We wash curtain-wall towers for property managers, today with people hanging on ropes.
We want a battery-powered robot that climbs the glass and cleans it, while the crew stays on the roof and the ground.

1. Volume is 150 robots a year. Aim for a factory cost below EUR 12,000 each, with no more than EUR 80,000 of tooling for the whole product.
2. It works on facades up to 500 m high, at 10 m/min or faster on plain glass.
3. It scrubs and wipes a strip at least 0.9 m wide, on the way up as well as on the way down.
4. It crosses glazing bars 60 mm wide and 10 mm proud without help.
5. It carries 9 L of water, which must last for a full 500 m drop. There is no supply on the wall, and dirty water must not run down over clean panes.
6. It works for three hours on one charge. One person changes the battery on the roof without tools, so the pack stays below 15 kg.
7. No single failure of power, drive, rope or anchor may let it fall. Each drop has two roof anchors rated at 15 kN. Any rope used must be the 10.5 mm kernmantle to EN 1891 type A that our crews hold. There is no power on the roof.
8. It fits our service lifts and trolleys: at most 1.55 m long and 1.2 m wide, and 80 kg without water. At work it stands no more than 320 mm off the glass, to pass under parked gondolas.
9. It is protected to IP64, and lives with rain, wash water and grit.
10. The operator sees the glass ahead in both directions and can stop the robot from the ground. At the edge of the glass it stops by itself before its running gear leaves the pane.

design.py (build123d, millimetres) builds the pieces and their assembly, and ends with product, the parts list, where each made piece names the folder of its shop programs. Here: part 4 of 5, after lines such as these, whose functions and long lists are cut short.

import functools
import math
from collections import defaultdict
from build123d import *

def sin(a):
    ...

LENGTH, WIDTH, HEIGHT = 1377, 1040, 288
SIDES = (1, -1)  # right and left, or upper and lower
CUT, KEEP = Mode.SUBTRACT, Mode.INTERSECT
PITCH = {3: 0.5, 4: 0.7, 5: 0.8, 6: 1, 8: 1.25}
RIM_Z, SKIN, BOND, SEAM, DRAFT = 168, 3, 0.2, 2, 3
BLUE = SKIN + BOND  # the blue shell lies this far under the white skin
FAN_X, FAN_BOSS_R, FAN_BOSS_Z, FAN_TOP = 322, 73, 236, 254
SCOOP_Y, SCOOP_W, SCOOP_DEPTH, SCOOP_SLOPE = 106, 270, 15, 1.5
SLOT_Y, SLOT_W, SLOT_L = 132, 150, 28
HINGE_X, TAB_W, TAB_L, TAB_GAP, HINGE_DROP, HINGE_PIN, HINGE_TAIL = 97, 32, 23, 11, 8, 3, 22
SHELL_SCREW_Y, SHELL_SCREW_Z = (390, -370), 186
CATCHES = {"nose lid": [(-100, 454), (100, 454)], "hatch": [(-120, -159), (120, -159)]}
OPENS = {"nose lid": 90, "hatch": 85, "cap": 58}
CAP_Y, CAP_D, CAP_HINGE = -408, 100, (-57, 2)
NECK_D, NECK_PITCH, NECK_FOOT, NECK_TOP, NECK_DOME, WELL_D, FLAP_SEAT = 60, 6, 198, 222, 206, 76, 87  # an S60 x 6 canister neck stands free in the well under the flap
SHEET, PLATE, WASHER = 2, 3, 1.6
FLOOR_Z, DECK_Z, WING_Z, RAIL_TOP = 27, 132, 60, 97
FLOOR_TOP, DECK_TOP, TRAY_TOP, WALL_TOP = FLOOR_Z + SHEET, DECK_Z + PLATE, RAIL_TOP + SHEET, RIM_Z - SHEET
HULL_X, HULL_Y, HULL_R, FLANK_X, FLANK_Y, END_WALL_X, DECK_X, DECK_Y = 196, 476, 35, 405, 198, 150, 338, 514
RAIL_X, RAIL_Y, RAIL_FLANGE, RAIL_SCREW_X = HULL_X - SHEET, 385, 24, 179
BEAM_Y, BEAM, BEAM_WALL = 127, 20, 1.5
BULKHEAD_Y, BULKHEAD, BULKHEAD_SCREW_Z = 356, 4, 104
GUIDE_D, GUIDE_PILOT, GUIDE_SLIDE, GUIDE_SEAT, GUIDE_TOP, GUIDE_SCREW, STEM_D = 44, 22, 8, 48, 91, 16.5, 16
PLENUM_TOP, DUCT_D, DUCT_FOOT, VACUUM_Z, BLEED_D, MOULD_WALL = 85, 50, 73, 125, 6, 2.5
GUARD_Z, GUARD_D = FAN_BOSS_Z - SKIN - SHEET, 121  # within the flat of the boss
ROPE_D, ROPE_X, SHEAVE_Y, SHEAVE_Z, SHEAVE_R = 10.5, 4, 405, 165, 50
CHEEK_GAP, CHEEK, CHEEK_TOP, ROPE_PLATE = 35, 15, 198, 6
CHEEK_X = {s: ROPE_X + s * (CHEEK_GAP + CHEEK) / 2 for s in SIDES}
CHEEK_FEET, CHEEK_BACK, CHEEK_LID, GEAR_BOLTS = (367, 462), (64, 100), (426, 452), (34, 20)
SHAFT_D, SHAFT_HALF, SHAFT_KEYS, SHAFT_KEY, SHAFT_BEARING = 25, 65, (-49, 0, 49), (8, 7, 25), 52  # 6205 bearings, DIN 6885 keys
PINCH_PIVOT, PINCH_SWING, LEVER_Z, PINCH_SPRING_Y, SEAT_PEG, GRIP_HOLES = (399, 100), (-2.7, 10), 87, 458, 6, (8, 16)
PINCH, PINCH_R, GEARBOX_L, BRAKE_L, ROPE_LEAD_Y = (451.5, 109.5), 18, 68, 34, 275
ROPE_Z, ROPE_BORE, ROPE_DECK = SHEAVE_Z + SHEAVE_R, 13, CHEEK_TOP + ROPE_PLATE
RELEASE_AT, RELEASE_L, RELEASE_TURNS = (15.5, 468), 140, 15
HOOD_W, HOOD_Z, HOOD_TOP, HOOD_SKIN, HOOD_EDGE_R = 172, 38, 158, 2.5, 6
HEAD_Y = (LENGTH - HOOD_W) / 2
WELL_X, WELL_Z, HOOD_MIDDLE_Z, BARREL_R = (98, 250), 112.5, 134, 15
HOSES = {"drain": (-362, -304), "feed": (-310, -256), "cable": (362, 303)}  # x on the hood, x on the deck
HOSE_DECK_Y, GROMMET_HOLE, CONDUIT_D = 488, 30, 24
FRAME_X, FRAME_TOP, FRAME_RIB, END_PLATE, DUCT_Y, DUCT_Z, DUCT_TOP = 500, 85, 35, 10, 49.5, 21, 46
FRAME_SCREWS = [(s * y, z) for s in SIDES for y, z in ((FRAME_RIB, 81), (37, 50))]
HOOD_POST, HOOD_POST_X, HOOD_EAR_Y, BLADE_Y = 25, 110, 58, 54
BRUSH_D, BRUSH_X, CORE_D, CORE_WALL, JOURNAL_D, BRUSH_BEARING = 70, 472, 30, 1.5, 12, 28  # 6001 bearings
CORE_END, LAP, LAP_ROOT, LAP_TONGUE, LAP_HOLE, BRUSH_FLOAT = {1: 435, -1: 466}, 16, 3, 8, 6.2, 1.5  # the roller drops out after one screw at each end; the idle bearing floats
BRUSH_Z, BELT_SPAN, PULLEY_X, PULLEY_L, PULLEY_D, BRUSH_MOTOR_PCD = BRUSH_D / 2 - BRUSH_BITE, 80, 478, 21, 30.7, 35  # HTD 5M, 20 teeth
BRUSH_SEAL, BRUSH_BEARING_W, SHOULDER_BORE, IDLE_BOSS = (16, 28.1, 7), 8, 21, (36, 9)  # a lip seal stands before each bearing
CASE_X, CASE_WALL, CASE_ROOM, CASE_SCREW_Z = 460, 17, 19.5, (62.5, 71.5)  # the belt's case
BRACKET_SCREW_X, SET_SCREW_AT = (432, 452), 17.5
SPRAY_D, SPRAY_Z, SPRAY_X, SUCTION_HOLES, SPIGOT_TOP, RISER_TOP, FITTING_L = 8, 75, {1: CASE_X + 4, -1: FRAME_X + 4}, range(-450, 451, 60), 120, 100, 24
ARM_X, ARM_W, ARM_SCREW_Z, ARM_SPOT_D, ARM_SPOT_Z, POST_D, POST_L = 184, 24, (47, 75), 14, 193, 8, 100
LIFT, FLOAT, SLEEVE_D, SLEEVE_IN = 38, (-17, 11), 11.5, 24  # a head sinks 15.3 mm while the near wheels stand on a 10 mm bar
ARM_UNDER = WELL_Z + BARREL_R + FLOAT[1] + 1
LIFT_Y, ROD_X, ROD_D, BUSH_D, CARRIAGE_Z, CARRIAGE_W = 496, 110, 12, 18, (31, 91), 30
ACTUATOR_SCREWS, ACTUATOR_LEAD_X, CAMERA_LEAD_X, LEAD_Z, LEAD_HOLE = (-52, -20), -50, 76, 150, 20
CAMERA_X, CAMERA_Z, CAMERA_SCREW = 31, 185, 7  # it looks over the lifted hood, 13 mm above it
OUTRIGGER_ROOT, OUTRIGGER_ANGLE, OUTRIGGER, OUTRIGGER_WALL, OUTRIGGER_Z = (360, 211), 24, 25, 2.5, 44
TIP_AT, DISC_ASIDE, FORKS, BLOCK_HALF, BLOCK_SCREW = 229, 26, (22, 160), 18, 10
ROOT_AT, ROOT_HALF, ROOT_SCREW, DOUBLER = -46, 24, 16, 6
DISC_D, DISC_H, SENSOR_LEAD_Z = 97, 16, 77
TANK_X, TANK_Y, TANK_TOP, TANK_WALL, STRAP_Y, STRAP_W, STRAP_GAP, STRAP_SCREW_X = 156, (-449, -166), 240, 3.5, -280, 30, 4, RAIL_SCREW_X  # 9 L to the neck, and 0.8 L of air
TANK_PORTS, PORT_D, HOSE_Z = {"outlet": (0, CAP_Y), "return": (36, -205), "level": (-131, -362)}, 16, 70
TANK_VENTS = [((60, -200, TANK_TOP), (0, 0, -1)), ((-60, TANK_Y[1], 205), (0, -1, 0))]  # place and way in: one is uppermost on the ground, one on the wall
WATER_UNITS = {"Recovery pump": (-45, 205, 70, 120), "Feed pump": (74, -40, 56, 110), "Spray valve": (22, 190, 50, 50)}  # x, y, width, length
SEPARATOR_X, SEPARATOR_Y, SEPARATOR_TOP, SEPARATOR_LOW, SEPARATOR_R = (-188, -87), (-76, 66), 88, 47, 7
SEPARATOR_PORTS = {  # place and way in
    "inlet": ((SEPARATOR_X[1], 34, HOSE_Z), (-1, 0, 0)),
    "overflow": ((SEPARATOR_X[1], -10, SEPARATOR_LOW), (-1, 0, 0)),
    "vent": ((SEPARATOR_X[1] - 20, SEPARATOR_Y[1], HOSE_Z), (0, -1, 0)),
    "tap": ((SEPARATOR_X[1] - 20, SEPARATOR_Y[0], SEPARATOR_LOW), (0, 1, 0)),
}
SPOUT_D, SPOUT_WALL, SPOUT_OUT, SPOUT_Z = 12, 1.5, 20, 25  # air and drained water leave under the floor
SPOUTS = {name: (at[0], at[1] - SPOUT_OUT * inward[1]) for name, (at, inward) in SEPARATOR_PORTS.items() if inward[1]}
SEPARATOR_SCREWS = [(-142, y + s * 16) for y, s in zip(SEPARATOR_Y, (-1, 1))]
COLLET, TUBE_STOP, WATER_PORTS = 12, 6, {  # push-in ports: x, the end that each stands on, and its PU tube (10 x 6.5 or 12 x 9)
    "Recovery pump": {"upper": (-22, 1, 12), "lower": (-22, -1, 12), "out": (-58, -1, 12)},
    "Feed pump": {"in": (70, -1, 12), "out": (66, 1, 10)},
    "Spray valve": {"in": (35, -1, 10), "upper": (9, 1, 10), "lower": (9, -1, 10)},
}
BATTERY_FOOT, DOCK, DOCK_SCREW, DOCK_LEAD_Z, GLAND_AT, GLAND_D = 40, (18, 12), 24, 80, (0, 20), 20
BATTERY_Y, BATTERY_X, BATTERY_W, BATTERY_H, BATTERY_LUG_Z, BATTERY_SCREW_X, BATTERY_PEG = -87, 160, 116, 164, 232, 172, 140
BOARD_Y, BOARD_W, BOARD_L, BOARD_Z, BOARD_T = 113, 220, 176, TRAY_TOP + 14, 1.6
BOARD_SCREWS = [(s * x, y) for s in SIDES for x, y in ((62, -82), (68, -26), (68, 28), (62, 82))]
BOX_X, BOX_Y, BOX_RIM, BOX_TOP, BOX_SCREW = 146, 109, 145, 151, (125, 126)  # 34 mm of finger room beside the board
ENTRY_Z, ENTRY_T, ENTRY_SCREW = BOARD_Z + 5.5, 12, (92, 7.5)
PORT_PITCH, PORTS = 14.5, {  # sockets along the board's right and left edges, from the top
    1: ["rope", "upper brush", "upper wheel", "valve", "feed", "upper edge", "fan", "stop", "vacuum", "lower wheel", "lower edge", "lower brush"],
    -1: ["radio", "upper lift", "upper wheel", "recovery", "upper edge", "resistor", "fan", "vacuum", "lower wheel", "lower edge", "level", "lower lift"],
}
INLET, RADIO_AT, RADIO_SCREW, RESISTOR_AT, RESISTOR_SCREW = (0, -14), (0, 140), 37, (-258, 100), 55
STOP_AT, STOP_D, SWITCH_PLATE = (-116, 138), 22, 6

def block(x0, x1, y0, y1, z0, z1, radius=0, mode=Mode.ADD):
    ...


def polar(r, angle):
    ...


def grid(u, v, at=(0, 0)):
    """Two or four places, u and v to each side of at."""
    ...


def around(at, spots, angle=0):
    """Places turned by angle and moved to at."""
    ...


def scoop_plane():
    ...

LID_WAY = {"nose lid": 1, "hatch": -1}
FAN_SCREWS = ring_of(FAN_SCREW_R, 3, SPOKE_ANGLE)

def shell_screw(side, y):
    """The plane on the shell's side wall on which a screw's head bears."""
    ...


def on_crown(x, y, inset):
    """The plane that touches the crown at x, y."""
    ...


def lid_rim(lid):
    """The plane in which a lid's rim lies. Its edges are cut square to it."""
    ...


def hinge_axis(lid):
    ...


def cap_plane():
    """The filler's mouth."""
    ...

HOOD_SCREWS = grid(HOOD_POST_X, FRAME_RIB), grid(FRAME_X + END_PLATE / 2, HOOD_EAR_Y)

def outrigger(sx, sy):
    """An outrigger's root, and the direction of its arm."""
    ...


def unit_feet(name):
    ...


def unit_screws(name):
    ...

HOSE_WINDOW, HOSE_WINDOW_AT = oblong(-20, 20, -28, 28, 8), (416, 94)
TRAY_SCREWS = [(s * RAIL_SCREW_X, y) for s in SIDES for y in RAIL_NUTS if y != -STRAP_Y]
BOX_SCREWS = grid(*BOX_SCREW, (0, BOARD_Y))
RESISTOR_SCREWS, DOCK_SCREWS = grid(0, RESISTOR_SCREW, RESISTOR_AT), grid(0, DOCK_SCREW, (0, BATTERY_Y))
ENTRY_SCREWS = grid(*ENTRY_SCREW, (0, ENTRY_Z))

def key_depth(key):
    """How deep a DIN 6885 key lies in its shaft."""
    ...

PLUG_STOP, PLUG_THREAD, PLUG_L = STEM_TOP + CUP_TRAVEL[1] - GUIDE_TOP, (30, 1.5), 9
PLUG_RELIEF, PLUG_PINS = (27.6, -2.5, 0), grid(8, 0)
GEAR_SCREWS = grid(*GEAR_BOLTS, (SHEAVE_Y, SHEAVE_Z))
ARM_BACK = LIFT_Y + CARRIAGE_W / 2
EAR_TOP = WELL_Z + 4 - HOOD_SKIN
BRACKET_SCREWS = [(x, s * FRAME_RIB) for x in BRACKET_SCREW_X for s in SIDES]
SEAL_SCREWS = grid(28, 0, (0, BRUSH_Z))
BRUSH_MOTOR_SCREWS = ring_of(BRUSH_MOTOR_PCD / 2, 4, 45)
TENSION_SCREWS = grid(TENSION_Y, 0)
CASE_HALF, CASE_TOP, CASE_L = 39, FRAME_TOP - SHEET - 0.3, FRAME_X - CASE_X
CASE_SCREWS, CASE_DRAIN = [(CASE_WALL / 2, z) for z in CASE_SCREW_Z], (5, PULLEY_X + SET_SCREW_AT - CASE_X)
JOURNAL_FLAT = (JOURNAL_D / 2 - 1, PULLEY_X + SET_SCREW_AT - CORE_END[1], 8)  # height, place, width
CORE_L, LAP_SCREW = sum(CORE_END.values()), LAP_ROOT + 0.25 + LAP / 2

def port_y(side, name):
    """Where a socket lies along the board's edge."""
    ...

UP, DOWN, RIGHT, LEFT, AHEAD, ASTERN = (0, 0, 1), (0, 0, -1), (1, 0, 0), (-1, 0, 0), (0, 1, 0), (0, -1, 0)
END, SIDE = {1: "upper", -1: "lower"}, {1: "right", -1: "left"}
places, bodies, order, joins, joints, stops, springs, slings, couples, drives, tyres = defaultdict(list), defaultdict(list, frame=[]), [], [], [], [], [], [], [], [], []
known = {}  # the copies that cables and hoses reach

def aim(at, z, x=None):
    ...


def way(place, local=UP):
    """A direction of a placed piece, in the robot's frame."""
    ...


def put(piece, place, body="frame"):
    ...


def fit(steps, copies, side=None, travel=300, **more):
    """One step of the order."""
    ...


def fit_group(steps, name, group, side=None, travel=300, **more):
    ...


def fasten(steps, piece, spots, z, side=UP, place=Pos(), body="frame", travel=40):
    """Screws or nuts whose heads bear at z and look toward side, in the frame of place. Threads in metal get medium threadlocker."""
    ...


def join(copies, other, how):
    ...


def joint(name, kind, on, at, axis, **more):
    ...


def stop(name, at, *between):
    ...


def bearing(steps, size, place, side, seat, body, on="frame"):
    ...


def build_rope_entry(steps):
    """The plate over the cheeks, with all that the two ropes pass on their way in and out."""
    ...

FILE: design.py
def build_rope_unit():
    sheave, group = joint("sheave", "hinge", "frame", (ROPE_X, SHEAVE_Y, SHEAVE_Z), RIGHT), []

    def at(x, y=SHEAVE_Y, z=SHEAVE_Z):
        return aim((x, y, z), RIGHT, AHEAD)

    def key(z):
        return put("Key 8x7", at(ROPE_X) * aim((SHAFT_D / 2 - key_depth(SHAFT_KEY), 0, z), RIGHT, UP), sheave)

    shaft = fit(group, put("Sheave shaft", at(ROPE_X), sheave))
    join(fit(group, key(SHAFT_KEYS[1]), AHEAD), shaft, "press")
    fit(group, put("Sheave", at(ROPE_X), sheave), RIGHT)
    fit(group, put("Rope shroud", at(ROPE_X, 0, 0)), RIGHT)
    for s in SIDES:
        half = []
        cheek = fit(half, put(f"{SIDE[s].title()} cheek", at(CHEEK_X[s], 0, 0)))
        join(bearing(half, 6205, at(CHEEK_X[s] - CHEEK / 2), (s, 0, 0), cheek, sheave), shaft, "press")
        fit_group(group, f"{SIDE[s]} cheek and bearing", half, (s, 0, 0))
    right, left = CHEEK_X[1] + CHEEK / 2, CHEEK_X[-1] - CHEEK / 2
    lever, half = joint("pinch lever", "hinge", "frame", (ROPE_X, *PINCH_PIVOT), RIGHT, range=list(PINCH_SWING), holds_by="load"), []  # it rests on the rope
    channel = fit(half, put("Pinch lever", Pos(ROPE_X, 0, 0), lever))
    fit(half, put("Pinch roller", at(ROPE_X, *PINCH), joint("pinch roller", "hinge", lever, (ROPE_X, *PINCH), RIGHT)), UP)
    fit(half, put("Pinch pin", at(ROPE_X, *PINCH), lever), RIGHT)
    foot, head = [ROPE_X, PINCH_SPRING_Y, FLOOR_TOP + SHEET], [ROPE_X, PINCH_SPRING_Y, LEVER_Z - SHEET]
    upper = join(fit(half, put("Spring seat", aim((*head[:2], LEVER_Z), DOWN), lever), DOWN), channel, "press")
    lower = join(fit(order, put("Spring seat", Pos(*foot[:2], FLOOR_TOP)), UP), known["floor"], "press")
    springs.append({"copy": fit(order, put("Pinch spring", Pos(*foot)), UP), "from": ["frame", foot], "to": [lever, head]})
    stop(lever, PINCH_SWING[0], upper, lower)
    fit_group(group, "lever and roller", half, DOWN)
    fit(group, put("Pinch axle", aim((right - CHEEK, *PINCH_PIVOT), LEFT)), LEFT)
    join(fit(group, [key(z) for z in SHAFT_KEYS[::2]], AHEAD), shaft, "press")  # N9 keyseats, drawn at nominal size
    motor = fit(group, [put("Rope motor", at(right, 0, 0)), put("Rope motor output", at(right + 1), sheave)], RIGHT)
    fasten(group, "Cap screw M6x80", GEAR_SCREWS, GEARBOX_L, UP, at(right, 0, 0), travel=100)
    fit(group, [put("Overspeed brake", at(left, 0, 0)), put("Overspeed brake hub", at(left - 32), sheave)], LEFT)
    fasten(group, "Cap screw M6x45", GEAR_SCREWS, -BRAKE_L, DOWN, at(left, 0, 0), travel=100)
    build_rope_entry(group)
    tip = (*RELEASE_AT, LEVER_Z + SHEET + round((RELEASE_AT[1] - PINCH_PIVOT[0]) * sin(PINCH_SWING[1]), 1))
    release = joint("release screw", "screw", "frame", (*RELEASE_AT, ROPE_DECK), DOWN, pitch=PITCH[6], range=[360 * math.floor((tip[2] - ROPE_DECK) / PITCH[6]), 360 * RELEASE_TURNS], comes_out=True, after={"nose lid": OPENS["nose lid"]})
    stop(lever, PINCH_SWING[1], channel, fit(group, put("Release screw", Pos(*tip), release), UP))
    fit_group(order, "rope unit", group, UP)
    fasten(order, "Button screw M8x16", [(x, y) for x in CHEEK_X.values() for y in CHEEK_FEET], FLOOR_Z, DOWN)
    fasten(order, "Button screw M8x16", [(x, z) for x in CHEEK_X.values() for z in CHEEK_BACK], -HULL_Y, DOWN, Plane.XZ.location)
    fasten(order, "Button screw M8x16", [(x, BULKHEAD_SCREW_Z) for x in CHEEK_X.values()], BULKHEAD - BULKHEAD_Y, UP, Plane.XZ.location)
    known["rope", 1] = outlet(motor[0], (right + 72, ROPE_LEAD_Y, SHEAVE_Z), RIGHT)
    drives.append({"joint": sheave, "by": motor, "rated": 50, "peak": 120, "speed": 230, "brake": True})


def build_lift(end):
    y, group = end * LIFT_Y, []
    lift, here = joint(f"{END[end]} lift", "slide", "frame", (0, y, CARRIAGE_Z[1]), UP, range=[0, LIFT]), Pos(0, y, 0)
    grommets = [put("Lead grommet", aim((x, end * HULL_Y, LEAD_Z), (0, end, 0))) for x in (ACTUATOR_LEAD_X, CAMERA_LEAD_X)]
    join(fit(order, grommets, (0, end, 0)), f"{END[end].title()} end wall-1", "snap")
    for s in SIDES:
        place = aim((s * HULL_X, end * HOSE_WINDOW_AT[0], HOSE_WINDOW_AT[1]), (s, 0, 0), AHEAD)
        join(fit(order, put("Window grommet", place), path=[[-s * 50, 0, 0], [0, 0, 200]]), known["wall", s], "snap")
    actuator = fit(order, [put("Lift actuator", Pos(0, y, DECK_TOP)), put("Lift actuator rod", Pos(0, y, CARRIAGE_Z[1]), lift)], UP)
    stand, posts = [], grid(CAMERA_SCREW, 0, (CAMERA_X, 0))
    known["camera", end] = fit(stand, put("Camera", aim((CAMERA_X, y, DECK_TOP + HOOD_POST), UP, (end, 0, 0))))
    fasten(stand, "Hood post", posts, DECK_TOP + HOOD_POST, DOWN, here)
    fit_group(order, f"{END[end]} camera", stand, (0, end, 0))
    fasten(order, "Button screw M4x10", [(x, 0) for x in ACTUATOR_SCREWS] + posts, DECK_Z, DOWN, here)
    if end > 0:
        build_rope_unit()
    carriage = fit(group, put("Carriage", aim((0, y, 0), UP, (end, 0, 0)), lift))
    join(fasten(group, "Guide bush", grid(ROD_X, 0), CARRIAGE_Z[1], UP, here, lift, 100), carriage, "press")
    for s in SIDES:
        arm = known["arm", end] = fit(group, put("Head arm", aim((s * ARM_X, 0, 0), (end, 0, 0), (0, end, 0)), lift), (0, end, 0))
        known["sleeves", end] = join(fit(group, [put("Post sleeve", Pos(*at, ARM_UNDER), lift) for at in grid(0, FRAME_RIB, (s * ARM_X, end * HEAD_Y))], DOWN), arm, "press")
    fit(group, [put("Button screw M6x20", aim((s * ARM_X, end * (ARM_BACK - SHEET), z), (0, -end, 0)), lift) for s in SIDES for z in ARM_SCREW_Z], (0, -end, 0))
    fasten(group, "Guide rod", grid(ROD_X, 0), FLOOR_TOP, UP, here, travel=100)
    fit_group(order, f"{END[end]} carriage", group, (0, end, 0))
    fasten(order, "Button screw M6x16", grid(ROD_X, 0), FLOOR_Z, DOWN, here)
    fasten(order, "Button screw M6x16", [(0, 0)], CARRIAGE_Z[1] - SHEET, DOWN, here, lift, 120)
    if end < 0:
        fit(order, put("Tail cover", Pos()), UP)
        fasten(order, "Washer M6", grid(ROD_X, 0), DECK_TOP + PLATE, UP, here, travel=120)
    fasten(order, "Button screw M6x16", grid(ROD_X, 0), DECK_TOP + (PLATE + WASHER) * (end < 0), UP, here, travel=120)
    for name, (_, x) in HOSES.items():
        known["deck", name, end] = fit(order, put("Grommet", Pos(x, end * HOSE_DECK_Y, DECK_TOP)), UP)
        join(known["deck", name, end], f"Deck-{1 + (end < 0)}", "snap")
    known[f"{END[end]} lift", -1] = actuator[0]
    drives.append({"joint": lift, "by": actuator, "rated": 300, "peak": 400, "speed": 10, "brake": True})


def build_head(end):
    y, lift, group, roller = end * HEAD_Y, f"{END[end]} lift", [], []
    head, here = joint(f"{END[end]} head", "slide", lift, (0, y, ARM_UNDER), UP, range=list(FLOAT), after={lift: LIFT}, holds_by="load"), Pos(0, y, 0)
    brush, shaft = (joint(f"{END[end]} {name}", "hinge", head, (0, y, z), RIGHT) for name, z in (("brush", BRUSH_Z), ("brush motor", BRUSH_Z + BELT_SPAN)))

    def at(x, z=BRUSH_Z, side=1):
        return aim((x, y, z), (side, 0, 0), (0, side, 0))

    def on_brush(x, side=1):
        return aim((side * x, y, BRUSH_Z), (side, 0, 0), DOWN)

    def pulley(piece, place, body):
        wheel = fit(group, put(piece, place, body), RIGHT)
        fit(group, put("Set screw", place * aim((JOURNAL_FLAT[0] + 6, 0, SET_SCREW_AT), RIGHT), body), way(place, RIGHT))
        return wheel

    frame = fit(group, put("Head frame", here, head))
    join(fit(group, [put("Squeegee", here * Pos(0, s * BLADE_Y, 0), head) for s in SIDES], LEFT, WIDTH), frame, "press")  # their heads slide into T-slots, and stay by friction
    riser, tube = fit(group, put("Spray riser", here * Pos(HOSES["feed"][0], 0, 0), head), UP), []
    bar = join(fit(tube, put("Spray bar", here * Pos(0, 0, SPRAY_Z), head)), riser, "glue")
    for s in SIDES:
        join(fit(tube, put("Bar plug", at(s * SPRAY_X[s], SPRAY_Z, s), head), (s, 0, 0)), bar, "weld")
    fit_group(group, f"{END[end]} spray bar", tube, LEFT, WIDTH)
    known["feed", end] = fit(group, put("Hose fitting", here * Pos(HOSES["feed"][0], 0, RISER_TOP), head), UP)
    known["drain", end] = join(fit(group, put("Drain yoke", here * Pos(HOSES["drain"][0], 0, 0), head), UP), frame, "glue")
    ends = (("Belt case", at(CASE_X, 0), "Drive journal", CASE_X, CASE_X + BRUSH_SEAL[2]), ("Idle end plate", at(-FRAME_X, 0), "Idle journal", FRAME_X - IDLE_BOSS[1], FRAME_X - BRUSH_FLOAT))
    for s, (piece, place, stub, seal_x, bearing_x) in zip(SIDES, ends):
        side, seat, wet = [], at(s * bearing_x, side=s), (-s, 0, 0)
        housing = fit(side, put(piece, place, head))
        inner, outer = fit(side, [put("Bearing 6001 inner ring", seat, brush), put("Bearing 6001 outer ring", seat, head)], wet)
        join([fit(side, put("Brush seal", at(s * seal_x, side=s), head), wet)] + [outer] * (s > 0), housing, "press")
        join(inner, fit(side, put(stub, on_brush(CORE_END[s], s), brush), wet), "press")
        fit_group(group, f"{END[end]} {SIDE[s]} brush bearing", side, (s, 0, 0))
    for s in SIDES:
        fit(group, [put("Button screw M4x12", aim((CASE_X + x, y + s * (CASE_HALF + SHEET), z), (0, s, 0)), head) for x, z in CASE_SCREWS], (0, s, 0), 40)
    stand, drive, face = [], [], at(BRUSH_X, BRUSH_Z + BELT_SPAN)
    bracket = fit(stand, put("Motor bracket", here, head))
    join(fasten(stand, "Clinch nut", TENSION_SCREWS, -PLATE, DOWN, face, head), bracket, "press")
    fit_group(group, f"{shaft} bracket", stand, UP)
    fasten(group, "Button screw M4x10", BRACKET_SCREWS, FRAME_TOP + PLATE, UP, here, head)
    motor = fit(drive, [put("Brush motor", face, head), put("Brush motor shaft", face, shaft)])
    fit(drive, put("Motor plate", face, head), RIGHT)
    fasten(drive, "Button screw M4x10", BRUSH_MOTOR_SCREWS, PLATE, UP, face, head)
    fit_group(group, f"{shaft} and plate", drive, UP)
    driver = pulley("Pulley", at(PULLEY_X, BRUSH_Z + BELT_SPAN), shaft)
    belt = fit(group, put("Belt", aim((PULLEY_X, y, BRUSH_Z + BELT_SPAN / 2), RIGHT, UP), head), RIGHT)
    follower = pulley("Brush pulley", on_brush(PULLEY_X), brush)
    fasten(group, "Button screw M4x10", TENSION_SCREWS, PLATE, UP, face, head)  # tightened with the belt taut
    fit(group, put("End plate", at(FRAME_X, 0, -1), head), RIGHT)
    for s in SIDES:
        fasten(group, "Button screw M4x20", FRAME_SCREWS, END_PLATE, UP, at(s * FRAME_X, 0, s), head)
        for k, piece in enumerate(("End seal", "Seal strip")):
            fit(group, put(piece, at(s * (FRAME_X + END_PLATE + k * SHEET), 0, s), head), (s, 0, 0))
        fasten(group, "Button screw M4x12", SEAL_SCREWS, END_PLATE + 2 * SHEET, UP, at(s * FRAME_X, 0, s), head)
    couples.append({"follows": brush, "drive": shaft, "between": [follower, driver], "belt": belt})
    core = fit(roller, put("Brush core", at(-CORE_END[-1]), brush))
    for s in SIDES:
        join(fit(roller, put("Core plug", on_brush(CORE_END[s], s), brush), (s, 0, 0)), core, "weld")
    join(fit(roller, put("Bristle sleeve", at(-CORE_END[-1]), brush), LEFT, WIDTH), core, "glue")
    fit_group(group, f"{brush} roller", roller, DOWN)
    fit(group, [put("Button screw M6x20", on_brush(CORE_END[s], s) * aim((LAP_TONGUE, 0, LAP_SCREW), RIGHT), brush) for s in SIDES], DOWN, 50)
    fasten(group, "Hood post", HOOD_SCREWS[0], FRAME_TOP, UP, here, head)
    hood = known["hood", end] = fit(group, put(f"{END[end].title()} hood", here, head), UP)
    for spots, z in zip(HOOD_SCREWS, (WELL_Z, EAR_TOP + HOOD_SKIN)):
        fasten(group, "Button screw M4x12", spots, z, UP, here, head, 80)
    for name, (x, _) in HOSES.items():
        known["hood", name, end] = join(fit(group, put("Grommet", Pos(x, y, HOOD_TOP), head), UP), hood, "snap")
    posts = grid(ARM_X, FRAME_RIB, (0, y))
    for spring, spot in zip(fasten(group, "Head spring", posts, FRAME_TOP, body=head, travel=100), posts):
        springs.append({"copy": spring, "from": [head, [*spot, FRAME_TOP]], "to": [lift, [*spot, ARM_UNDER - SHEET]]})
    fit_group(order, f"{head} unit", group, DOWN)
    stop(head, FLOAT[0], fasten(order, "Head post", posts, FRAME_TOP, body=head, travel=150)[0], known["arm", end])
    stop(head, FLOAT[1], frame, known["sleeves", end][0])
    known[f"{END[end]} brush", 1] = motor[0]
    drives.append({"joint": shaft, "by": motor, "rated": 1.4, "peak": 3, "speed": 3000})


def fit_port(steps, vessel, name, piece, place):
    """A bush in a vessel's wall, and the fitting in it."""
    bush = join(fit(steps, put("Tank bush", place), way(place, DOWN)), vessel, "snap")
    fitting = join(fit(steps, put(piece, place), way(place, DOWN)), bush, "press")
    known[name] = outlet(fitting, (place * Pos(0, TUBE_STOP, HOSE_Z - TRAY_TOP)).position, way(place, AHEAD), "fitting")

def build_separator():
    group, band = [], []
    vessel = fit(group, put("Separator", Pos()))
    for name, piece, port in (("inlet", "Tank elbow", AHEAD), ("overflow", "Tank elbow", ASTERN), ("vent", "Air vent", DOWN), ("tap", "Drain tap", DOWN)):
        at, inward = SEPARATOR_PORTS[name]
        fit_port(group, vessel, name, piece, aim(at, inward, Vector(port).cross(Vector(inward))))
    join(fit(group, put("Vent pipe", Pos(*SPOUTS["vent"], SPOUT_Z)), DOWN), known["vent"]["on"], "press")
    fit_group(order, "separator and fittings", group, path=[[0, 0, 4.5], [20, 0, 0], [0, 0, 200]])
    strap = fit(band, put("Separator strap", Pos()))
    join(fasten(band, "Clinch nut", SEPARATOR_SCREWS, FLOOR_TOP + SHEET), strap, "press")
    join(fit(band, put("Separator pad", aim((SEPARATOR_SCREWS[0][0], sum(SEPARATOR_Y) / 2, SEPARATOR_TOP + STRAP_GAP), DOWN, AHEAD)), DOWN), strap, "glue")
    fit_group(order, "separator strap and pad", band, UP)
    fasten(order, "Button screw M4x10", SEPARATOR_SCREWS, FLOOR_Z, DOWN)


def build_water_units():
    build_separator()
    for name, (x, y, _, _) in WATER_UNITS.items():
        known[name] = fit(order, put(name, Pos(x, y, FLOOR_TOP)), UP)
        fasten(order, "Button screw M4x10", unit_screws(name), FLOOR_Z, DOWN)
    known["floor tie"] = tie(known["floor"], (74, 220, FLOOR_TOP), AHEAD, 9)


def build_services():
    group, board = [], Pos(0, BOARD_Y, 0)
    tray = known["tray"] = fit(group, put("Tray", Pos(0, 0, RAIL_TOP)))
    for s in SIDES:
        place, half = board * Rot(0, 0, 90 - 90 * s), []
        wall = join(fit(half, put("Box wall", place)), tray, "weld")
        join(fasten(half, "Clinch nut", ENTRY_SCREWS, BOX_X - SHEET, DOWN, place * Plane.YZ.location), wall, "press")
        fit_group(group, f"{SIDE[s]} box wall", half, UP)
    join("Box wall-1", "Box wall-2", "weld")
    join(fasten(group, "Clinch nut", BOX_SCREWS + RESISTOR_SCREWS + DOCK_SCREWS, RAIL_TOP, DOWN), tray, "press")
    fit(group, put("Battery dock", Pos(0, BATTERY_Y, TRAY_TOP)), UP)
    fit(group, put("Braking resistor", Pos(*RESISTOR_AT, TRAY_TOP)), UP)
    fasten(group, "Button screw M4x10", DOCK_SCREWS + RESISTOR_SCREWS, TRAY_TOP + PLATE)
    fit(group, put("Gland", Pos(*GLAND_AT, RAIL_TOP)), DOWN)
    fasten(group, "Gland nut", [GLAND_AT], TRAY_TOP, travel=60)
    join(fit(group, [put("Board standoff", board * Pos(x, y, RAIL_TOP)) for x, y in BOARD_SCREWS], DOWN), tray, "press")
    fit_group(order, "tray and nuts", group, path=[[0, 0, 5], [0, -20, 0], [0, 0, 300]])
    for s in SIDES:
        place, group = aim((0, BATTERY_Y, 0), UP, (s, 0, 0)), []
        bracket = fit(group, put("Battery bracket", place))
        join(fasten(group, "Clinch nut", [(BATTERY_SCREW_X, 0)], BATTERY_LUG_Z - SHEET, DOWN, place), bracket, "press")
        fit_group(order, f"{SIDE[s]} battery bracket", group, UP)
    under_bracket = [p for p in TRAY_SCREWS if abs(p[1] - BATTERY_Y) == BATTERY_FOOT]
    fasten(order, "Button screw M4x10", under_bracket, TRAY_TOP + SHEET)
    fasten(order, "Button screw M4x10", [p for p in TRAY_SCREWS if p[1] > 0], TRAY_TOP)
    fit(order, put("Controller", board * Pos(0, 0, BOARD_Z)), UP)
    fasten(order, "Button screw M3x8", BOARD_SCREWS, BOARD_Z + BOARD_T, UP, board)
    panel = aim((FLANK_X, *STOP_AT), RIGHT, AHEAD)
    fit(order, put("Switch plate", panel), RIGHT)
    known["stop", 1] = fit(order, put("Stop button", panel * Pos(0, 0, SWITCH_PLATE)), RIGHT)
    fit(order, put("Stop button nut", panel * aim((0, 0, -SHEET), DOWN)), path=[[-45, 0, 0], [0, 0, 150]])


def close_box():
    """Once all is plugged: the entries round the cables, the lid, and the radio on it."""
    for s in SIDES:
        for half in SIDES:
            place = aim((s * (BOX_X + ENTRY_T / 2), BOARD_Y, ENTRY_Z), (0, 0, -half), (-half, 0, 0))
            fit(order, put(f"{SIDE[s].title()} cable entry", place), path=[[s * 14, 0, 0], [0, 0, 150]])
        fasten(order, "Button screw M4x20", ENTRY_SCREWS, BOX_X + ENTRY_T, UP, aim((0, BOARD_Y, 0), (s, 0, 0), (0, s, 0)), travel=30)
    group = []
    box = fit(group, put("Control box", Pos(0, BOARD_Y, 0)))
    join(fasten(group, "Clinch nut", grid(0, RADIO_SCREW, RADIO_AT), BOX_TOP - SHEET, DOWN), box, "press")
    join(fit(group, put("Lid gasket", aim((0, BOARD_Y, BOX_TOP - SHEET), DOWN, RIGHT)), DOWN), box, "glue")
    fit_group(order, "lid and gasket", group, UP)
    fasten(order, "Button screw M4x10", BOX_SCREWS, TRAY_TOP + SHEET, travel=70)
    fit(order, put("Radio", Pos(*RADIO_AT, BOX_TOP)), UP)
    fasten(order, "Button screw M4x10", grid(0, RADIO_SCREW, RADIO_AT), BOX_TOP + PLATE)


def build_tank_and_battery():
    group = []
    tank = fit(group, put("Tank", Pos()))
    join(fit(group, put("Tank neck", Pos(0, CAP_Y, 0)), UP), tank, "weld")
    for name, piece in (("outlet", "Outlet elbow"), ("return", "Tank elbow"), ("level", "Level switch")):
        fit_port(group, tank, name, piece, Pos(*TANK_PORTS[name], TRAY_TOP) * Rot(0, 0, 90 * (name == "return")))
    for vent in TANK_VENTS:
        fit_port(group, tank, "breather", "Tank breather", aim(*vent))
    join(fit(group, put("Filter", Pos(0, CAP_Y, 0)), UP), known["outlet"]["on"], "press")  # an O-ring in its foot grips the spigot
    fit(group, put("Tank cap", Pos(0, CAP_Y, NECK_TOP)), UP)
    join(fit(order, put("Tank pad", aim((0, TANK_Y[0], TRAY_TOP + 29), ASTERN, RIGHT)), path=[[0, 30, 0], [0, 0, 200]]), "Lower end wall-1", "glue")
    fit_group(order, "tank and fittings", group, UP)
    build_tank_hoses()
    group = []
    strap = fit(group, put("Tank strap", Pos(0, STRAP_Y, 0)))
    join(fit(group, put("Strap pad", aim((0, STRAP_Y, TANK_TOP + STRAP_GAP), DOWN, RIGHT)), DOWN), strap, "glue")
    fit_group(order, "strap and pad", group, UP)
    fasten(order, "Button screw M4x10", grid(STRAP_SCREW_X, 0, (0, STRAP_Y)), TRAY_TOP + SHEET)
    fit(order, put("Battery", Pos(0, BATTERY_Y, TRAY_TOP)), UP)  # it is lifted out through the hatch for charging
    fasten(order, "Thumb screw", grid(BATTERY_SCREW_X, 0, (0, BATTERY_Y)), BATTERY_LUG_Z + 4)


def build_covers():
    group, mouth = [], cap_plane()
    shell = fit(group, put("Shell", Pos()))
    cover = join(fit(group, put("Top cover", Pos()), UP), shell, "glue")
    join(fit(group, put("Radio window", scoop_plane().location * Pos(0, SLOT_Y - SCOOP_Y, -SKIN - SHEET)), DOWN), cover, "glue")
    for lid, name in (("nose lid", "Nose"), ("hatch", "Hatch")):
        (y, z), half = hinge_axis(lid), []
        forks = join(fit(half, put(f"{name} hinge forks", Pos())), cover, "glue")
        eyes = fit(half, put(f"{name} hinge eyes", Pos(), lid), (0, LID_WAY[lid], 0))
        for s in SIDES:
            join(fit(half, put("Hinge pin", aim((s * HINGE_X - 15, y, z), RIGHT)), (s, 0, 0)), forks, "glue")
        fit_group(group, f"{lid} hinge", half, DOWN)
        join(fit(group, [put("Catch magnet", on_crown(*at, BLUE + SKIN).offset(-3.05).location) for at in CATCHES[lid]], DOWN), shell, "glue")
        half = []
        panel = join(fit(half, put(lid.capitalize(), lid_rim(lid).location, lid)), eyes, "glue")
        join(fit(half, [put("Lid magnet", on_crown(*at, SKIN).offset(-3.05).location, lid) for at in CATCHES[lid]], DOWN), panel, "glue")
        fit_group(group, f"{lid} and magnets", half, UP)
        joint(lid, "hinge", "frame", (0, y, z), (LID_WAY[lid], 0, 0), range=[0, OPENS[lid]], holds_by="hand")  # shut, two pairs of magnets hold it
        stop(lid, OPENS[lid], eyes, forks)
    collar = join(fit(group, put("Filler collar", Pos()), UP), shell, "glue")
    half = []
    fit(half, put("Filler cap", mouth.location, "cap"))
    seal = fit(half, put("Cap seal", mouth.offset(-2.8).location, "cap"), way(mouth.location, DOWN))
    fit_group(group, "cap and seal", half, way(mouth.location))
    join(fit(group, put("Cap pin", mouth.location * aim((-25, *CAP_HINGE), RIGHT)), RIGHT), collar, "glue")
    joint("cap", "hinge", "frame", mouth.from_local_coords((0, *CAP_HINGE)), RIGHT, range=[0, OPENS["cap"]], holds_by=[seal, collar])
    for s in SIDES:
        centre = Pos(s * FAN_X, 0, 0)
        fit(group, put("Fan ring", centre * Pos(0, 0, FAN_BOSS_Z)), UP)
        fasten(group, "Button screw M4x12", FAN_SCREWS, FAN_BOSS_Z + 2, UP, centre)
        fit(group, put("Fan guard", centre * Pos(0, 0, GUARD_Z)), DOWN)
        fasten(group, "Nut M4", FAN_SCREWS, GUARD_Z, DOWN, centre)
    fit_group(order, "covers", group, UP)
    for s in SIDES:
        for y in SHELL_SCREW_Y:
            fasten(order, "Button screw M4x10", [(0, 0)], 0, UP, shell_screw(s, y).location)


def copies(piece, shape):
    return [place * shape for place in places[piece]]


# Wiring
#
# +48V        battery (50 A fuse), 44 A with every drive at its rating and the pack at 42 V; 15 A is the mean of a working day:
#             both blowers (15 A fuses), converters U1 and U2 (1 A each), and relay K1. Suction stays on in a stop
# +48V_RUN    behind the DC relays K1 and K2 in series, 25 A: rope motor (20 A fuse), four wheels and two brushes (5 A each), two lifts and
#             two pumps (2 A each), spray valve (1 A). K3 precharges it past K2 through 22 ohms, and the processor reads the volts behind each
#             relay at every start, so a welded contact shows. Each motor has its own drive; those of rope and wheels have an encoder and a
#             spring brake that closes when this rail drops. From 56 V a chopper loads it with the braking resistor
# +24V        100 V converter U1, 0.45 A: stop button and seven sensors, each behind a resettable fuse
# +24V_RUN    behind the stop button's first contact: K1's coil
# +24V_RUN2   behind its second contact: the coils of K2 and K3
# +24V_LOGIC  100 V converter U2, 0.35 A: radio (0.5 A fuse) and U3. Nothing outside the hull hangs on it
# +3V3        converter U3, 0.1 A: processor, attitude sensor, 60 V fault-protected CAN transceiver
# Drives, blowers and radio take power and CAN through one cable each. Edge, vacuum and level sensors end on the
# processor's analogue inputs. The radio feeds the cameras through their coaxial cables.
# All unsealed plugs lie in the control box; the units come with potted leads.

CABLE_D = {"6x1": 8.3, "4x0.5": 5.7, "4x0.5 robot": 5.7, "4x0.25": 4.8, "3x0.25": 4.3, "2x0.5": 5}  # the CAN cores are a twisted pair
SOCKETS = {  # housing, rail, amps at the unit's rating, fuse, cable
    "rope": ("Mini-Fit", "+48V_RUN", 10.7, 20, "6x1"),
    "fan": ("Mini-Fit", "+48V", 9.5, 15, "6x1"),
    "wheel": ("Micro-Fit", "+48V_RUN", 1.9, 5, "4x0.5"),
    "brush": ("Micro-Fit", "+48V_RUN", 2.3, 5, "4x0.5 robot"),
    "resistor": ("Micro-Fit", "+48V_RUN", 3.2, 5, "2x0.5"),
    "lift": ("Micro-Fit", "+48V_RUN", 0.3, 2, "4x0.25"),
    "radio": ("Micro-Fit", "+24V_LOGIC", 0.3, 0.5, "4x0.25"),
    "feed": ("Micro-Fit", "+48V_RUN", 0.45, 2, "2x0.5"),
    "valve": ("Micro-Fit", "+48V_RUN", 0.1, 1, "2x0.5"),
    "recovery": ("Micro-Fit", "+48V_RUN", 0.65, 2, "2x0.5"),
    "stop": ("Micro-Fit", "+24V", 0.3, 0.5, "4x0.5"),
    **{sensor: ("Micro-Fit", "+24V", 0.02, 0.1, "3x0.25") for sensor in ("edge", "vacuum", "level")},
}
BATTERY_AMPS = 44
MEAN_WATTS = {  # over a working day; three hours take nine tenths of the pack's 2448 Wh
    "blowers": 435,  # 170 each at 10 kPa, and 400 for a fifth of the time
    "hoist": 110,  # 220 upward, none downward
    "brush": 90,
    "pumps and valve": 55,
    "wheels": 25,
    "electronics": 15,
}
SOCKET_PEGS = {"Micro-Fit": [(4.6, 0)], "Mini-Fit": grid(0, 4.2, (6.6, 0))}  # from the mouth


def port_ref(side, name):
    return f"J{2 + PORTS[side].index(name) + len(PORTS[1]) * (side < 0)}"


def port_nets(side, name):
    """The nets of a socket, from pin 1 on."""
    kind, own = name.split()[-1], f"{SIDE[side]} {name}".upper().replace(" ", "_")
    _, rail, _, fuse, size = SOCKETS[kind]
    plus = own if fuse else rail
    if kind == "stop":
        return [plus, "+24V_RUN", plus, "+24V_RUN2"]
    return [plus, *{"2": [kind.upper()], "3": ["GND", f"{own}_OUT"], "4": ["GND", "CANH", "CANL"], "6": ["GND", "CANH", plus, "GND", "CANL"]}[size[0]]]


CORE_COLOURS = ["brown", "blue", "black", "white", "grey", "pink"]
HOSE_D, CONDUIT, TIE_MOUNT, TIE_ASIDE = {"feed": 10, "drain": 12}, "conduit 17", (19, 4.5), 4.5
FREE = {  # free lengths of each harness's runs, in turn
    "Right upper brush lead": [34, 73, 118, 246, 262, 25, 260, 195],
    "Right upper loom": [34, 34, 34, 97, 112, 127, 155, 205, 62, 220],
    "Right rope lead": [31, 190],
    "Right upper edge lead": [34, 95, 235, 120, 85],
    "Right lower brush lead": [34, 81, 72, 275, 246, 262, 25, 260, 235],
    "Right lower loom": [34, 34, 34, 116, 103, 144, 72, 245, 275, 120, 85, 230],
    "Right fan supply": [31, 190],
    "Right vacuum lead": [34, 155],
    "Left upper lift lead": [34, 73, 118, 255],
    "Left upper loom": [34, 34, 97, 112, 155, 185],
    "Left radio lead": [34, 190],
    "Left resistor lead": [34, 90],
    "Left upper edge lead": [34, 85, 235, 120, 85],
    "Left lower lift lead": [34, 81, 72, 275, 255],
    "Left lower loom": [34, 34, 34, 130, 116, 103, 72, 245, 275, 120, 85, 275, 185],
    "Left fan supply": [31, 190],
    "Left vacuum lead": [34, 165],
    "Suction hose": [345],
    "Pressure hose": [165],
    "Separator hose": [112],
    "Return hose": [265],
    "Upper drain hose": [508, 262, 42],
    "Upper feed hose": [538, 262, 62],
    "Lower drain hose": [405, 525, 262, 42],
    "Lower feed hose": [430, 500, 262, 62],
    "Battery lead": [70, 112],
}
harnesses = []


def make_tie_mount():
    half, high = TIE_MOUNT[0] / 2, TIE_MOUNT[1]
    with BuildPart() as mount:
        block(-half, half, -half, half, 0, 1.5, 1)
        block(-4.5, 4.5, -3, 3, 0, high)
        block(-2.2, 2.2, -3, 3, 1.5, high - 1.3, mode=CUT)
    return mount.part


def tie(host, at, along, d):
    """Sticks a mount on a face, and ties a bundle of diameter d to it."""
    mount = join(fit(order, put("Tie mount", aim(at, UP, along)), path=[[0, 0, 12], [math.copysign(4, -at[0]), 0, 0], [0, 0, 200]]), host, "glue")
    return tied(mount, Vector(at) + (0, 0, TIE_MOUNT[1] + d / 2), along)


def tied(copy, at, along):
    return {"tie": copy, "at": list(at), "along": list(along)}


def beside(ties, dx, dz=0):
    """The same ties, for one of two bundles that lie side by side on their mounts."""
    return {key: tied(hold["tie"], Vector(hold["at"]) + (dx, 0, dz), hold["along"]) for key, hold in ties.items()}


def outlet(copy, at, out, by="lead", **more):
    return {"on": copy, "by": by, "at": list(at), "out": list(out), **more}


def socket(side, name):
    return {"board": "Controller-1", "ref": port_ref(side, name), "out": [side, 0, 0], "keyed": "numbered sleeve, and the length of its branch", "fitted_in_place": name.endswith(("brush", "lift"))}


def cable(side, name):
    """From a socket of the controller to the unit of that name."""
    (_, _, amps, _, size), nets = SOCKETS[name.split()[-1]], port_nets(side, name)
    cores = [[net, str(k), str(k), CORE_COLOURS[k - 1], amps / nets.count(nets[1]) if net in nets[:2] else 0.1] for k, net in enumerate(nets, 1)]
    return {"kind": f"{size} cable", "from": f"{name} plug", "to": name, "cores": cores}


def harness(name, ends, runs, holds=None, **more):
    """runs: each from an end or a hold, through points, to the next; a cover may follow."""
    laid = []
    for run, length in zip(runs, FREE.get(name) or [0] * len(runs)):
        cover = run.pop() if isinstance(run[-1], dict) else {}
        laid.append({"via": [run[0], length, *run[1:]], **cover})
    harnesses.append({"name": name, "after": order[-1]["put"][0], "ends": ends, "holds": holds or {}, "runs": laid, **more})


def loom(title, side, units, runs, holds=None, camera=None):
    """Cables from one side of the controller. units: the far end for each socket. The runs start at the cables' entries."""
    ends, frame = units | {f"{name} plug": socket(side, name) for name in units}, f"{SIDE[side].title()} cable entry"
    entries = {f"{name} entry": {"by": f"{frame}-1", "at": [side * (BOX_X + ENTRY_T / 2), BOARD_Y + port_y(side, name), ENTRY_Z], "along": RIGHT, "after": f"{frame}-2"} for name in units}
    cables = [cable(side, name) for name in units]
    if camera:
        ends["camera"] = outlet(known["camera", camera], (CAMERA_X + 13, camera * (LIFT_Y + 3), CAMERA_Z - 20), RIGHT, "SMA", after=known["camera", camera])
        ends["video"] = outlet("Radio-1", (50, RADIO_AT[1] + 18 * camera, BOX_TOP + 12), RIGHT, "SMA", keyed="numbered sleeve", after="Radio-1")
        cables.append({"kind": "coax", "d": 2.5, "from": "video", "to": "camera", "amps": 0.2})
    harness(f"{SIDE[side]} {title}".capitalize(), ends, [[f"{name} plug", f"{name} entry"] for name in units] + runs, entries | (holds or {}), cables=cables)


def over_to_head(name, end):
    """The two grommets of a conduit, and its arch from the deck to the hood."""
    deck, hood = Vector(HOSES[name][1], end * HOSE_DECK_Y, DECK_TOP + 4), Vector(HOSES[name][0], end * HEAD_Y, HOOD_TOP + 4)
    holds = {where: {"by": known[where, name, end], "at": list(at), "along": UP} for where, at in (("deck", deck), ("hood", hood))}
    return holds, ["deck", *[list(deck + (hood - deck) * share + (0, 0, rise)) for share, rise in ((0.15, 83), (0.5, 93), (0.85, 66))], "hood", {"cover": CONDUIT}]


def edge_lead(side, end):
    """An edge sensor's lead, its two ties on the outrigger, and its way in through the wall."""
    root, angle = outrigger(side, end)
    sensor, outer, inner, inside = around(root, [(TIP_AT, -side * end * DISC_ASIDE), (FORKS[1] - 12, 0), (FORKS[0] + 12, 0), (ROOT_AT, 0)], angle)
    z = OUTRIGGER_Z + OUTRIGGER + 2.4
    holds = {name: tied(known["outrigger", side, end], (*at, z), (*polar(1, angle), 0)) for name, at in (("outer", outer), ("inner", inner))}
    return outlet(known[f"{END[end]} edge", side], (sensor[0] - side * 16, sensor[1], SENSOR_LEAD_Z), (-side, 0, 0)), holds, [*inside, z + 3]


def head_lead(side, end, ties, runs, video):
    """It lies beside a loom as far as the last of its ties: on the right for a brush and a camera, on the left for a lift. Gives its tie on the rail."""
    rail = tie(known["rail", side], (side * (RAIL_SCREW_X + 1), end * 345, RAIL_TOP), AHEAD, 8)
    name, holds = f"{END[end]} {'brush' if side > 0 else 'lift'}", beside(ties, -side * TIE_ASIDE, -1 if side > 0 else -2.5) | {"rail": rail}
    behind = [[side * 176, end * 425, 135], [side * 145, end * 460, LEAD_Z], [side * 100, end * 456, LEAD_Z]]
    if side < 0:
        actuator = outlet(known[name, side], (ACTUATOR_LEAD_X, end * (LIFT_Y - 14), LEAD_Z), (0, -end, 0))
        loom(f"{name} lead", side, {name: actuator}, [[f"{name} entry", *runs[0]], *runs[1:], ["rail", *behind, name]], holds)
    else:
        motor, (grommets, arch) = outlet(known[name, side], (HOSES["cable"][0], end * HEAD_Y, BRUSH_Z + BELT_SPAN + 25), UP), over_to_head("cable", end)
        onward = [["rail", [HULL_X, end * 414, 98], [282, end * 472, 92], "deck"], arch, ["hood", name], ["rail", *behind, [CAMERA_LEAD_X, end * HULL_Y, LEAD_Z], "camera"]]
        loom(f"{name} lead", side, {name: motor}, [[f"{name} entry", *runs[0]], *runs[1:], *onward, video], holds | grommets, end)
    return rail


def build_side_wiring(s):
    tray = known["tray"]
    units, ties = {"upper wheel": known["upper wheel", s]}, {"tray": tie(tray, (s * 181, 232, TRAY_TOP), AHEAD, 10)}
    head_lead(s, 1, ties, [[[s * 180, 202, 114], "tray"], ["tray", "rail"]], ["video", [150, 170, 164], [176, 190, 135], "tray"])
    holds, runs = beside(ties, s * TIE_ASIDE), [["tray", [s * 160, 290, 128], [s * 122, 314, 126], "upper wheel"]]
    if s > 0:
        units |= {"valve": water_lead("Spray valve", (23, 0, 32), RIGHT), "feed": water_lead("Feed pump", (16, 55, 20), AHEAD)}
        holds["floor"] = known["floor tie"]
        runs += [["tray", [160, 268, 108], [125, 272, 80], [85, 268, 48], "floor", {"cover": "ties"}], ["floor", "valve"], ["floor", [80, BEAM_Y, 58], "feed"]]
    else:
        units["recovery"] = water_lead("Recovery pump", (-21, 55, 58), UP)
        runs += [["tray", [-150, 275, 118], [-85, 265, 122], "recovery"]]
    loom("upper loom", s, units, [*[[f"{name} entry", [s * 184, BOARD_Y + port_y(s, name) + 24, 114], "tray"] for name in units], *runs], holds)
    if s > 0:
        loom("rope lead", s, {"rope": known["rope", s]}, [["rope entry", [196, 222, 140], [160, 272, 160], "rope"]])
    else:
        loom("radio lead", s, {"radio": outlet("Radio-1", (-50, RADIO_AT[1], BOX_TOP + 12), LEFT, "M8 4", after="Radio-1")}, [["radio entry", [-190, 172, 145], [-150, 145, 165], "radio"]])
        loom("resistor lead", s, {"resistor": outlet("Braking resistor-1", (RESISTOR_AT[0] + 23, RESISTOR_AT[1] + 26, TRAY_TOP + 14), RIGHT)}, [["resistor entry", "resistor"]])
    sensor, holds, inside = edge_lead(s, 1)
    holds["tray"] = tie(tray, (s * 221, 172, TRAY_TOP), RIGHT, 4.6)
    loom("upper edge lead", s, {"upper edge": sensor}, [["upper edge entry", "tray"], ["tray", [s * 275, 168, 108], [s * 315, 146, 98], inside, "inner"], ["inner", "outer"], ["outer", "upper edge"]], holds)

    sensor, on_arm, inside = edge_lead(s, -1)
    units, ties = {"lower wheel": known["lower wheel", s], "lower edge": sensor}, {key: tie(tray, (s * 206, y, TRAY_TOP), AHEAD, 10) for key, y in (("first", -15), ("second", -85))}
    rail = head_lead(s, -1, ties, [["first"], ["first", "second"], ["second", [s * 180, -240, 114], "rail"]], ["video", [150, 80, 162], [195, 30, 135], "first"])
    holds = on_arm | beside(ties, s * TIE_ASIDE)
    runs = [["first", "second", {"cover": "ties"}], ["second", [s * 185, -150, 112], [s * 162, -200, 96], [s * 135, -243, 66], "lower wheel"]]
    runs += [["second", [s * 235, -135, 110], [s * 305, -145, 92], inside, "inner"], ["inner", "outer"], ["outer", "lower edge"]]
    if s > 0:
        units["stop"] = outlet(known["stop", s], (FLANK_X + SWITCH_PLATE - 40, *STOP_AT), LEFT)
        runs += [["first", [235, -75, 126], [300, *STOP_AT], "stop"], ["video", [150, 80, 162], [195, 30, 135], "first"]]
    else:
        units["level"] = outlet("Level switch-1", (*TANK_PORTS["level"], TRAY_TOP - 12), DOWN)
        holds |= beside({"rail": rail}, TIE_ASIDE, -1.8)
        runs += [["second", [-188, -240, 118], "rail"], ["rail", [-178, -392, 98], [-172, -392, 62], [-148, -370, 46], "level"]]
    loom("lower loom", s, units, [*[[f"{name} entry", "first"] for name in units], *runs], holds)
    loom("fan supply", s, {"fan": known["fan", s]}, [["fan entry", "fan"]])
    loom("vacuum lead", s, {"vacuum": outlet(known["vacuum", s], (s * (FAN_X - DUCT_D / 2 - 24), 0, VACUUM_Z), (-s, 0, 0))}, [["vacuum entry", "vacuum"]])


def water_lead(name, at, out):
    return outlet(known[name], Vector(*WATER_UNITS[name][:2], FLOOR_TOP) + at, out)


def water_port(name, port):
    (x, end, _), (_, y, _, length) = WATER_PORTS[name][port], WATER_UNITS[name]
    return outlet(known[name], (x, y + end * (length / 2 - TUBE_STOP), HOSE_Z), (0, end, 0), "fitting")


def hose(name, kind, start, finish, runs=None, holds=None):
    harness(name, {"in": start, "out": finish}, runs or [["in", "out"]], holds, cables=[{"kind": "PU hose", "d": HOSE_D[kind], "from": "in", "to": "out"}])


def build_water_lines():
    """Tank, filter, feed pump, valve, spray bars, glass, recovery ducts, recovery pump, separator, tank."""
    hose("Pressure hose", "feed", water_port("Feed pump", "out"), water_port("Spray valve", "in"))
    hose("Separator hose", "drain", water_port("Recovery pump", "out"), known["inlet"])
    ways = {
        ("drain", 1): [[-4, 355, 70], [-22, 398, 72], [-90, 408, 76]],
        ("feed", 1): [[11, 365, 70], [-20, 422, 72], [-90, 428, 78]],
        ("drain", -1): [[-22, 40, 48], [-20, -60, 48], [-18, -127, 58], "floor", [-15, -345, 42], [-42, -402, 44], [-100, -412, 60]],
        ("feed", -1): [[6, 40, 40], [2, -60, 44], [0, -127, 57], "floor", [2, -350, 40], [-34, -417, 44], [-100, -428, 62]],
    }
    for (name, end), way_in in ways.items():
        (holds, arch), (hood_x, deck_x), drain = over_to_head(name, end), HOSES[name], name == "drain"
        points = [*way_in, [-HULL_X, 408 if drain else 426, 82], [deck_x + 22, HOSE_DECK_Y - 20, 88]]
        spigot = outlet(known[name, end], (hood_x, end * HEAD_Y, SPIGOT_TOP if drain else RISER_TOP), UP, "fitting")
        way_out = ["in", *[p if p == "floor" else [p[0], end * abs(p[1]), p[2]] for p in points], "deck"]
        runs = [way_out, arch, ["hood", "out"]]
        if "floor" in way_out:
            holds["floor"], k = tie(known["floor"], (-18 if drain else 4, -235, FLOOR_TOP), AHEAD, HOSE_D[name]), way_out.index("floor")
            runs[:1] = way_out[:k + 1], way_out[k:]
        hose(f"{END[end].title()} {name} hose", name, water_port("Recovery pump" if drain else "Spray valve", END[end]), spigot, runs, holds)


def build_tank_hoses():
    """They go on the tank at the bench. Their other ends are pushed in through the tray's windows, while the battery is out."""
    hose("Suction hose", "drain", known["outlet"], water_port("Feed pump", "in"), [["in", [0, -325, 78], [26, -264, 82], [66, -205, 80], "out"]])
    hose("Return hose", "drain", known["overflow"], known["return"], [["in", [-58, -127, 62], [-44, -190, 70], "out"]])


def build_battery_leads():
    ends = {"board": {"board": "Controller-1", "ref": "J1", "out": [0, -1, 0], "fitted_in_place": True}, "dock": outlet("Battery dock-1", (0, BATTERY_Y + DOCK[1], DOCK_LEAD_Z), AHEAD)}
    (x, y), holds = GLAND_AT, {"gland": {"by": "Gland-1", "at": [*GLAND_AT, RAIL_TOP - 14], "along": UP}}
    runs = [["board", [x, y - 1, BOARD_Z + 2], "gland"], ["gland", [x, y - 22, 61], "dock"]]
    harness("Battery lead", ends, runs, holds, wires=[["GND", "board.1", "dock.1", "AWG10 black silicone", BATTERY_AMPS], ["+48V", "board.2", "dock.2", "AWG10 red silicone", BATTERY_AMPS]])


# Pieces

SHEET_ALLOY, BAR_ALLOY, PROFILE_ALLOY, STAINLESS, ACETAL = "aluminium 5052-H32", "aluminium 6061-T6", "aluminium 6063-T6", "stainless steel 303", "acetal (POM)"
ARREST_ALLOY = "aluminium 7075-T6"  # the plates that stop a fall
SKY, WHITE, BLACK, GREY, DARK, ANODISED = "#58b0f4 plastic", "#f0f0f4 plastic", "black plastic", "#3a3d44 plastic", "#33363c paint", "black anodised aluminium"
INOX = ("stainless steel", "stainless steel")
WHEEL_MOTOR = "brushless planetary gear motor 60 mm, 48 V 100 W, 3200 rpm, 100:1, hollow shaft 20, with encoder, spring brake and CAN drive"
ROPE_MOTOR = "brushless right-angle gear motor 48 V 400 W, 3200 rpm, 80:1, hollow shaft 25, with encoder, spring brake and CAN drive"
BRUSH_MOTOR = "brushless planetary gear motor 42 mm, 48 V 90 W, 3000 rpm, 6:1, IP65 with shaft seal, with Hall sensors and CAN drive"
BLOWER = "brushless wet-duty bypass vacuum blower 48 V 400 W, 21 kPa, 30 L/s, 30,000 rpm, rotor balanced to G2.5, sealed IP65 motor with its own cooling fan, CAN speed control, inlet seal"
LIFT_ACTUATOR = "self-locking linear screw actuator 48 V, 400 N, 10 mm/s, stroke 40, with adjustable end switches and CAN drive"
OVERSPEED_BRAKE = "centrifugal overspeed safety brake, bore 25"
ROPE_LOCK = "centrifugal fall arrester for 10 to 11 mm rope, bolt-on, locks on the rope at 0.5 m/s"
ROPE = "kernmantle rope to EN 1891 type A, 22 kN (15 kN at its eye), on a 15 kN roof anchor and an edge protector of its own"
CABLE_ENTRY = "half of a split cable entry frame IP65, with face gasket and twelve rubber inserts"


def made(folder, material, finish, **more):
    return {"folder": folder, "material": material, "finish": finish, **more}


def unit(name, grams, material="aluminium", finish="black paint", **more):
    return {"bought": name, "grams": grams, "material": material, "finish": finish, **more}


def standard(name):
    return {"bought": name, "material": "stainless steel", "finish": "stainless steel"}


def threads(d, pitch, z0, z1, spots=((0, 0),), male=False):
    return [{"male": male, "d": d, "pitch": pitch, "from": [x, y, z0], "to": [x, y, z1]} for x, y in spots]


def shoulder_screw(length):
    return unit(f"shoulder screw ISO 7379 8 x {length}, M6", round(8 + 0.4 * length), *INOX, threads=threads(6, 1, 0, -11, male=True))


def timing_pulley(flange):
    return unit(f"timing pulley HTD 5M, 20 teeth, 9 mm belt, bore 12, one flange {flange}", 28, finish="aluminium", threads=[{"male": False, "d": 4, "pitch": 0.7, "from": [12, 0, SET_SCREW_AT], "to": [6, 0, SET_SCREW_AT]}])


def water_unit(name, sold_as, grams):
    return unit(sold_as, grams, "PP", GREY, threads=threads(4, 0.7, 0, 10, unit_feet(name)))


PIECES = {
    "Floor": made("floor", SHEET_ALLOY, DARK),
    "Cross beam": made("cross_beam", PROFILE_ALLOY, DARK),
    "Upper end wall": made("upper_end_wall", SHEET_ALLOY, DARK),
    "Lower end wall": made("lower_end_wall", SHEET_ALLOY, DARK),
    "Bulkhead": made("bulkhead", SHEET_ALLOY, DARK),
    "Rail": made("rail", SHEET_ALLOY, DARK),
    "Right wall": made("right_wall", SHEET_ALLOY, DARK),
    "Left wall": made("left_wall", SHEET_ALLOY, DARK),
    "Deck": made("deck", SHEET_ALLOY, DARK),
    "Wing wall": made("wing_wall", SHEET_ALLOY, DARK),
    "Wing floor": made("wing_floor", SHEET_ALLOY, DARK),
    "Rim": made("rim", SHEET_ALLOY, DARK),
    "Shell tab": made("shell_tab", SHEET_ALLOY, DARK),
    "Tray": made("tray", SHEET_ALLOY, "aluminium"),
    "Battery bracket": made("battery_bracket", SHEET_ALLOY, "aluminium"),
    "Control box": made("control_box", SHEET_ALLOY, "aluminium"),
    "Box wall": made("box_wall", SHEET_ALLOY, "aluminium"),
    "Tank strap": made("tank_strap", SHEET_ALLOY, "aluminium"),
    "Switch plate": made("switch_plate", ACETAL, BLACK),
    "Lid gasket": made("lid_gasket", "foam", "black foam"),
    "Tank pad": made("tank_pad", "foam", "black foam"),
    "Controller": made("controller", "FR4", "green"),
    "Tank": made("tank", "HDPE", WHITE),
    "Separator": made("separator", "HDPE", WHITE),
    "Separator strap": made("separator_strap", SHEET_ALLOY, "aluminium"),
    "Separator pad": made("separator_pad", "foam", "black foam"),
    "Vent pipe": made("vent_pipe", "PVC", GREY),
    "Shell": made("shell", "ASA", SKY),
    "Top cover": made("top_cover", "ASA", WHITE),
    "Nose lid": made("nose_lid", "ASA", WHITE),
    "Hatch": made("hatch", "ASA", WHITE),
    "Radio window": made("radio_window", "acrylic", BLACK),
    "Nose hinge forks": made("nose_hinge_forks", "PA12", BLACK),
    "Nose hinge eyes": made("nose_hinge_eyes", "PA12", BLACK),
    "Hatch hinge forks": made("hatch_hinge_forks", "PA12", BLACK),
    "Hatch hinge eyes": made("hatch_hinge_eyes", "PA12", BLACK),
    "Filler collar": made("filler_collar", "PA12", GREY),
    "Filler cap": made("filler_cap", "PA12", GREY),
    "Tail cover": made("tail_cover", "PA12", GREY),
    "Upper hood": made("upper_hood", "ASA", SKY),
    "Lower hood": made("lower_hood", "ASA", SKY),
    "Bearing block": made("bearing_block", BAR_ALLOY, ANODISED),
    "Axle": made("axle", STAINLESS, "stainless steel"),
    "Hub": made("hub", BAR_ALLOY, ANODISED),
    "Hub washer": made("hub_washer", "stainless steel 304", "stainless steel"),
    "Tyre": made("tyre", "rubber NR", "black rubber"),
    "Cup shoe": made("cup_shoe", "PA6", BLACK),
    "Cup seal": made("cup_seal", "foam", "black foam"),
    "Seal facing": made("seal_facing", "fabric", "#6b5a45 fabric"),
    "Cup clamp": made("cup_clamp", SHEET_ALLOY, "aluminium"),
    "Cup diaphragm": made("cup_diaphragm", "rubber EPDM", "black rubber"),
    "Cup plate": made("cup_plate", SHEET_ALLOY, "aluminium"),
    "Cup stem": made("cup_stem", STAINLESS, "stainless steel"),
    "Cup guide": made("cup_guide", ACETAL, WHITE, threads=threads(*PLUG_THREAD, GUIDE_TOP, GUIDE_TOP - PLUG_L - 2)),
    "Guide plug": made("guide_plug", ACETAL, BLACK, threads=threads(*PLUG_THREAD, PLUG_RELIEF[1], -PLUG_L, male=True)),
    "Cup spring": made("cup_spring", "stainless steel 304", "stainless steel"),
    "Short pipe": made("short_pipe", PROFILE_ALLOY, "aluminium"),

    "Long pipe": made("long_pipe", PROFILE_ALLOY, "aluminium"),
    "Tail pipe": made("tail_pipe", "aluminium 6061-T4", "aluminium"),
    "Plenum": made("plenum", "PVC", GREY),
    "Fan duct": made("fan_duct", PROFILE_ALLOY, "aluminium"),
    "Fan flange": made("fan_flange", SHEET_ALLOY, "aluminium"),
    "Exhaust seal": made("exhaust_seal", "foam", "black foam"),
    "Fan ring": made("fan_ring", "PA6-GF30", BLACK),
    "Sheave": made("sheave", "aluminium 7075-T6", "aluminium"),
    "Sheave shaft": made("sheave_shaft", STAINLESS, "stainless steel"),
    "Pinch roller": made("pinch_roller", "phosphor bronze", "bronze"),
    "Right cheek": made("right_cheek", BAR_ALLOY, "aluminium"),
    "Left cheek": made("left_cheek", BAR_ALLOY, "aluminium"),
    "Rope plate": made("rope_plate", ARREST_ALLOY, "aluminium"),
    "Lock plate": made("lock_plate", ARREST_ALLOY, "aluminium"),
    "Rope guide": made("rope_guide", "stainless steel 304", "stainless steel"),
    "Stripper": made("stripper", "stainless steel 304", "stainless steel"),
    "Tail tube": made("tail_tube", "stainless steel 304", "stainless steel"),
    "Roller ear": made("roller_ear", "stainless steel 304", "stainless steel"),
    "Rope shroud": made("rope_shroud", "PA12", GREY),
    "Large roller": made("large_roller", ACETAL, WHITE),
    "Small roller": made("small_roller", ACETAL, WHITE),
    "Tail roller": made("tail_roller", ACETAL, WHITE),
    "Guide rod": made("guide_rod", STAINLESS, "stainless steel"),
    "Guide bush": made("guide_bush", ACETAL, BLACK),
    "Carriage": made("carriage", PROFILE_ALLOY, ANODISED),
    "Head arm": made("head_arm", ACETAL, SKY),
    "Head frame": made("head_frame", PROFILE_ALLOY, ANODISED),
    "Squeegee": made("squeegee", "rubber EPDM", "black rubber"),
    "End plate": made("end_plate", ACETAL, BLACK),
    "Idle end plate": made("idle_end_plate", ACETAL, BLACK),
    "Brush core": made("brush_core", PROFILE_ALLOY, "aluminium"),
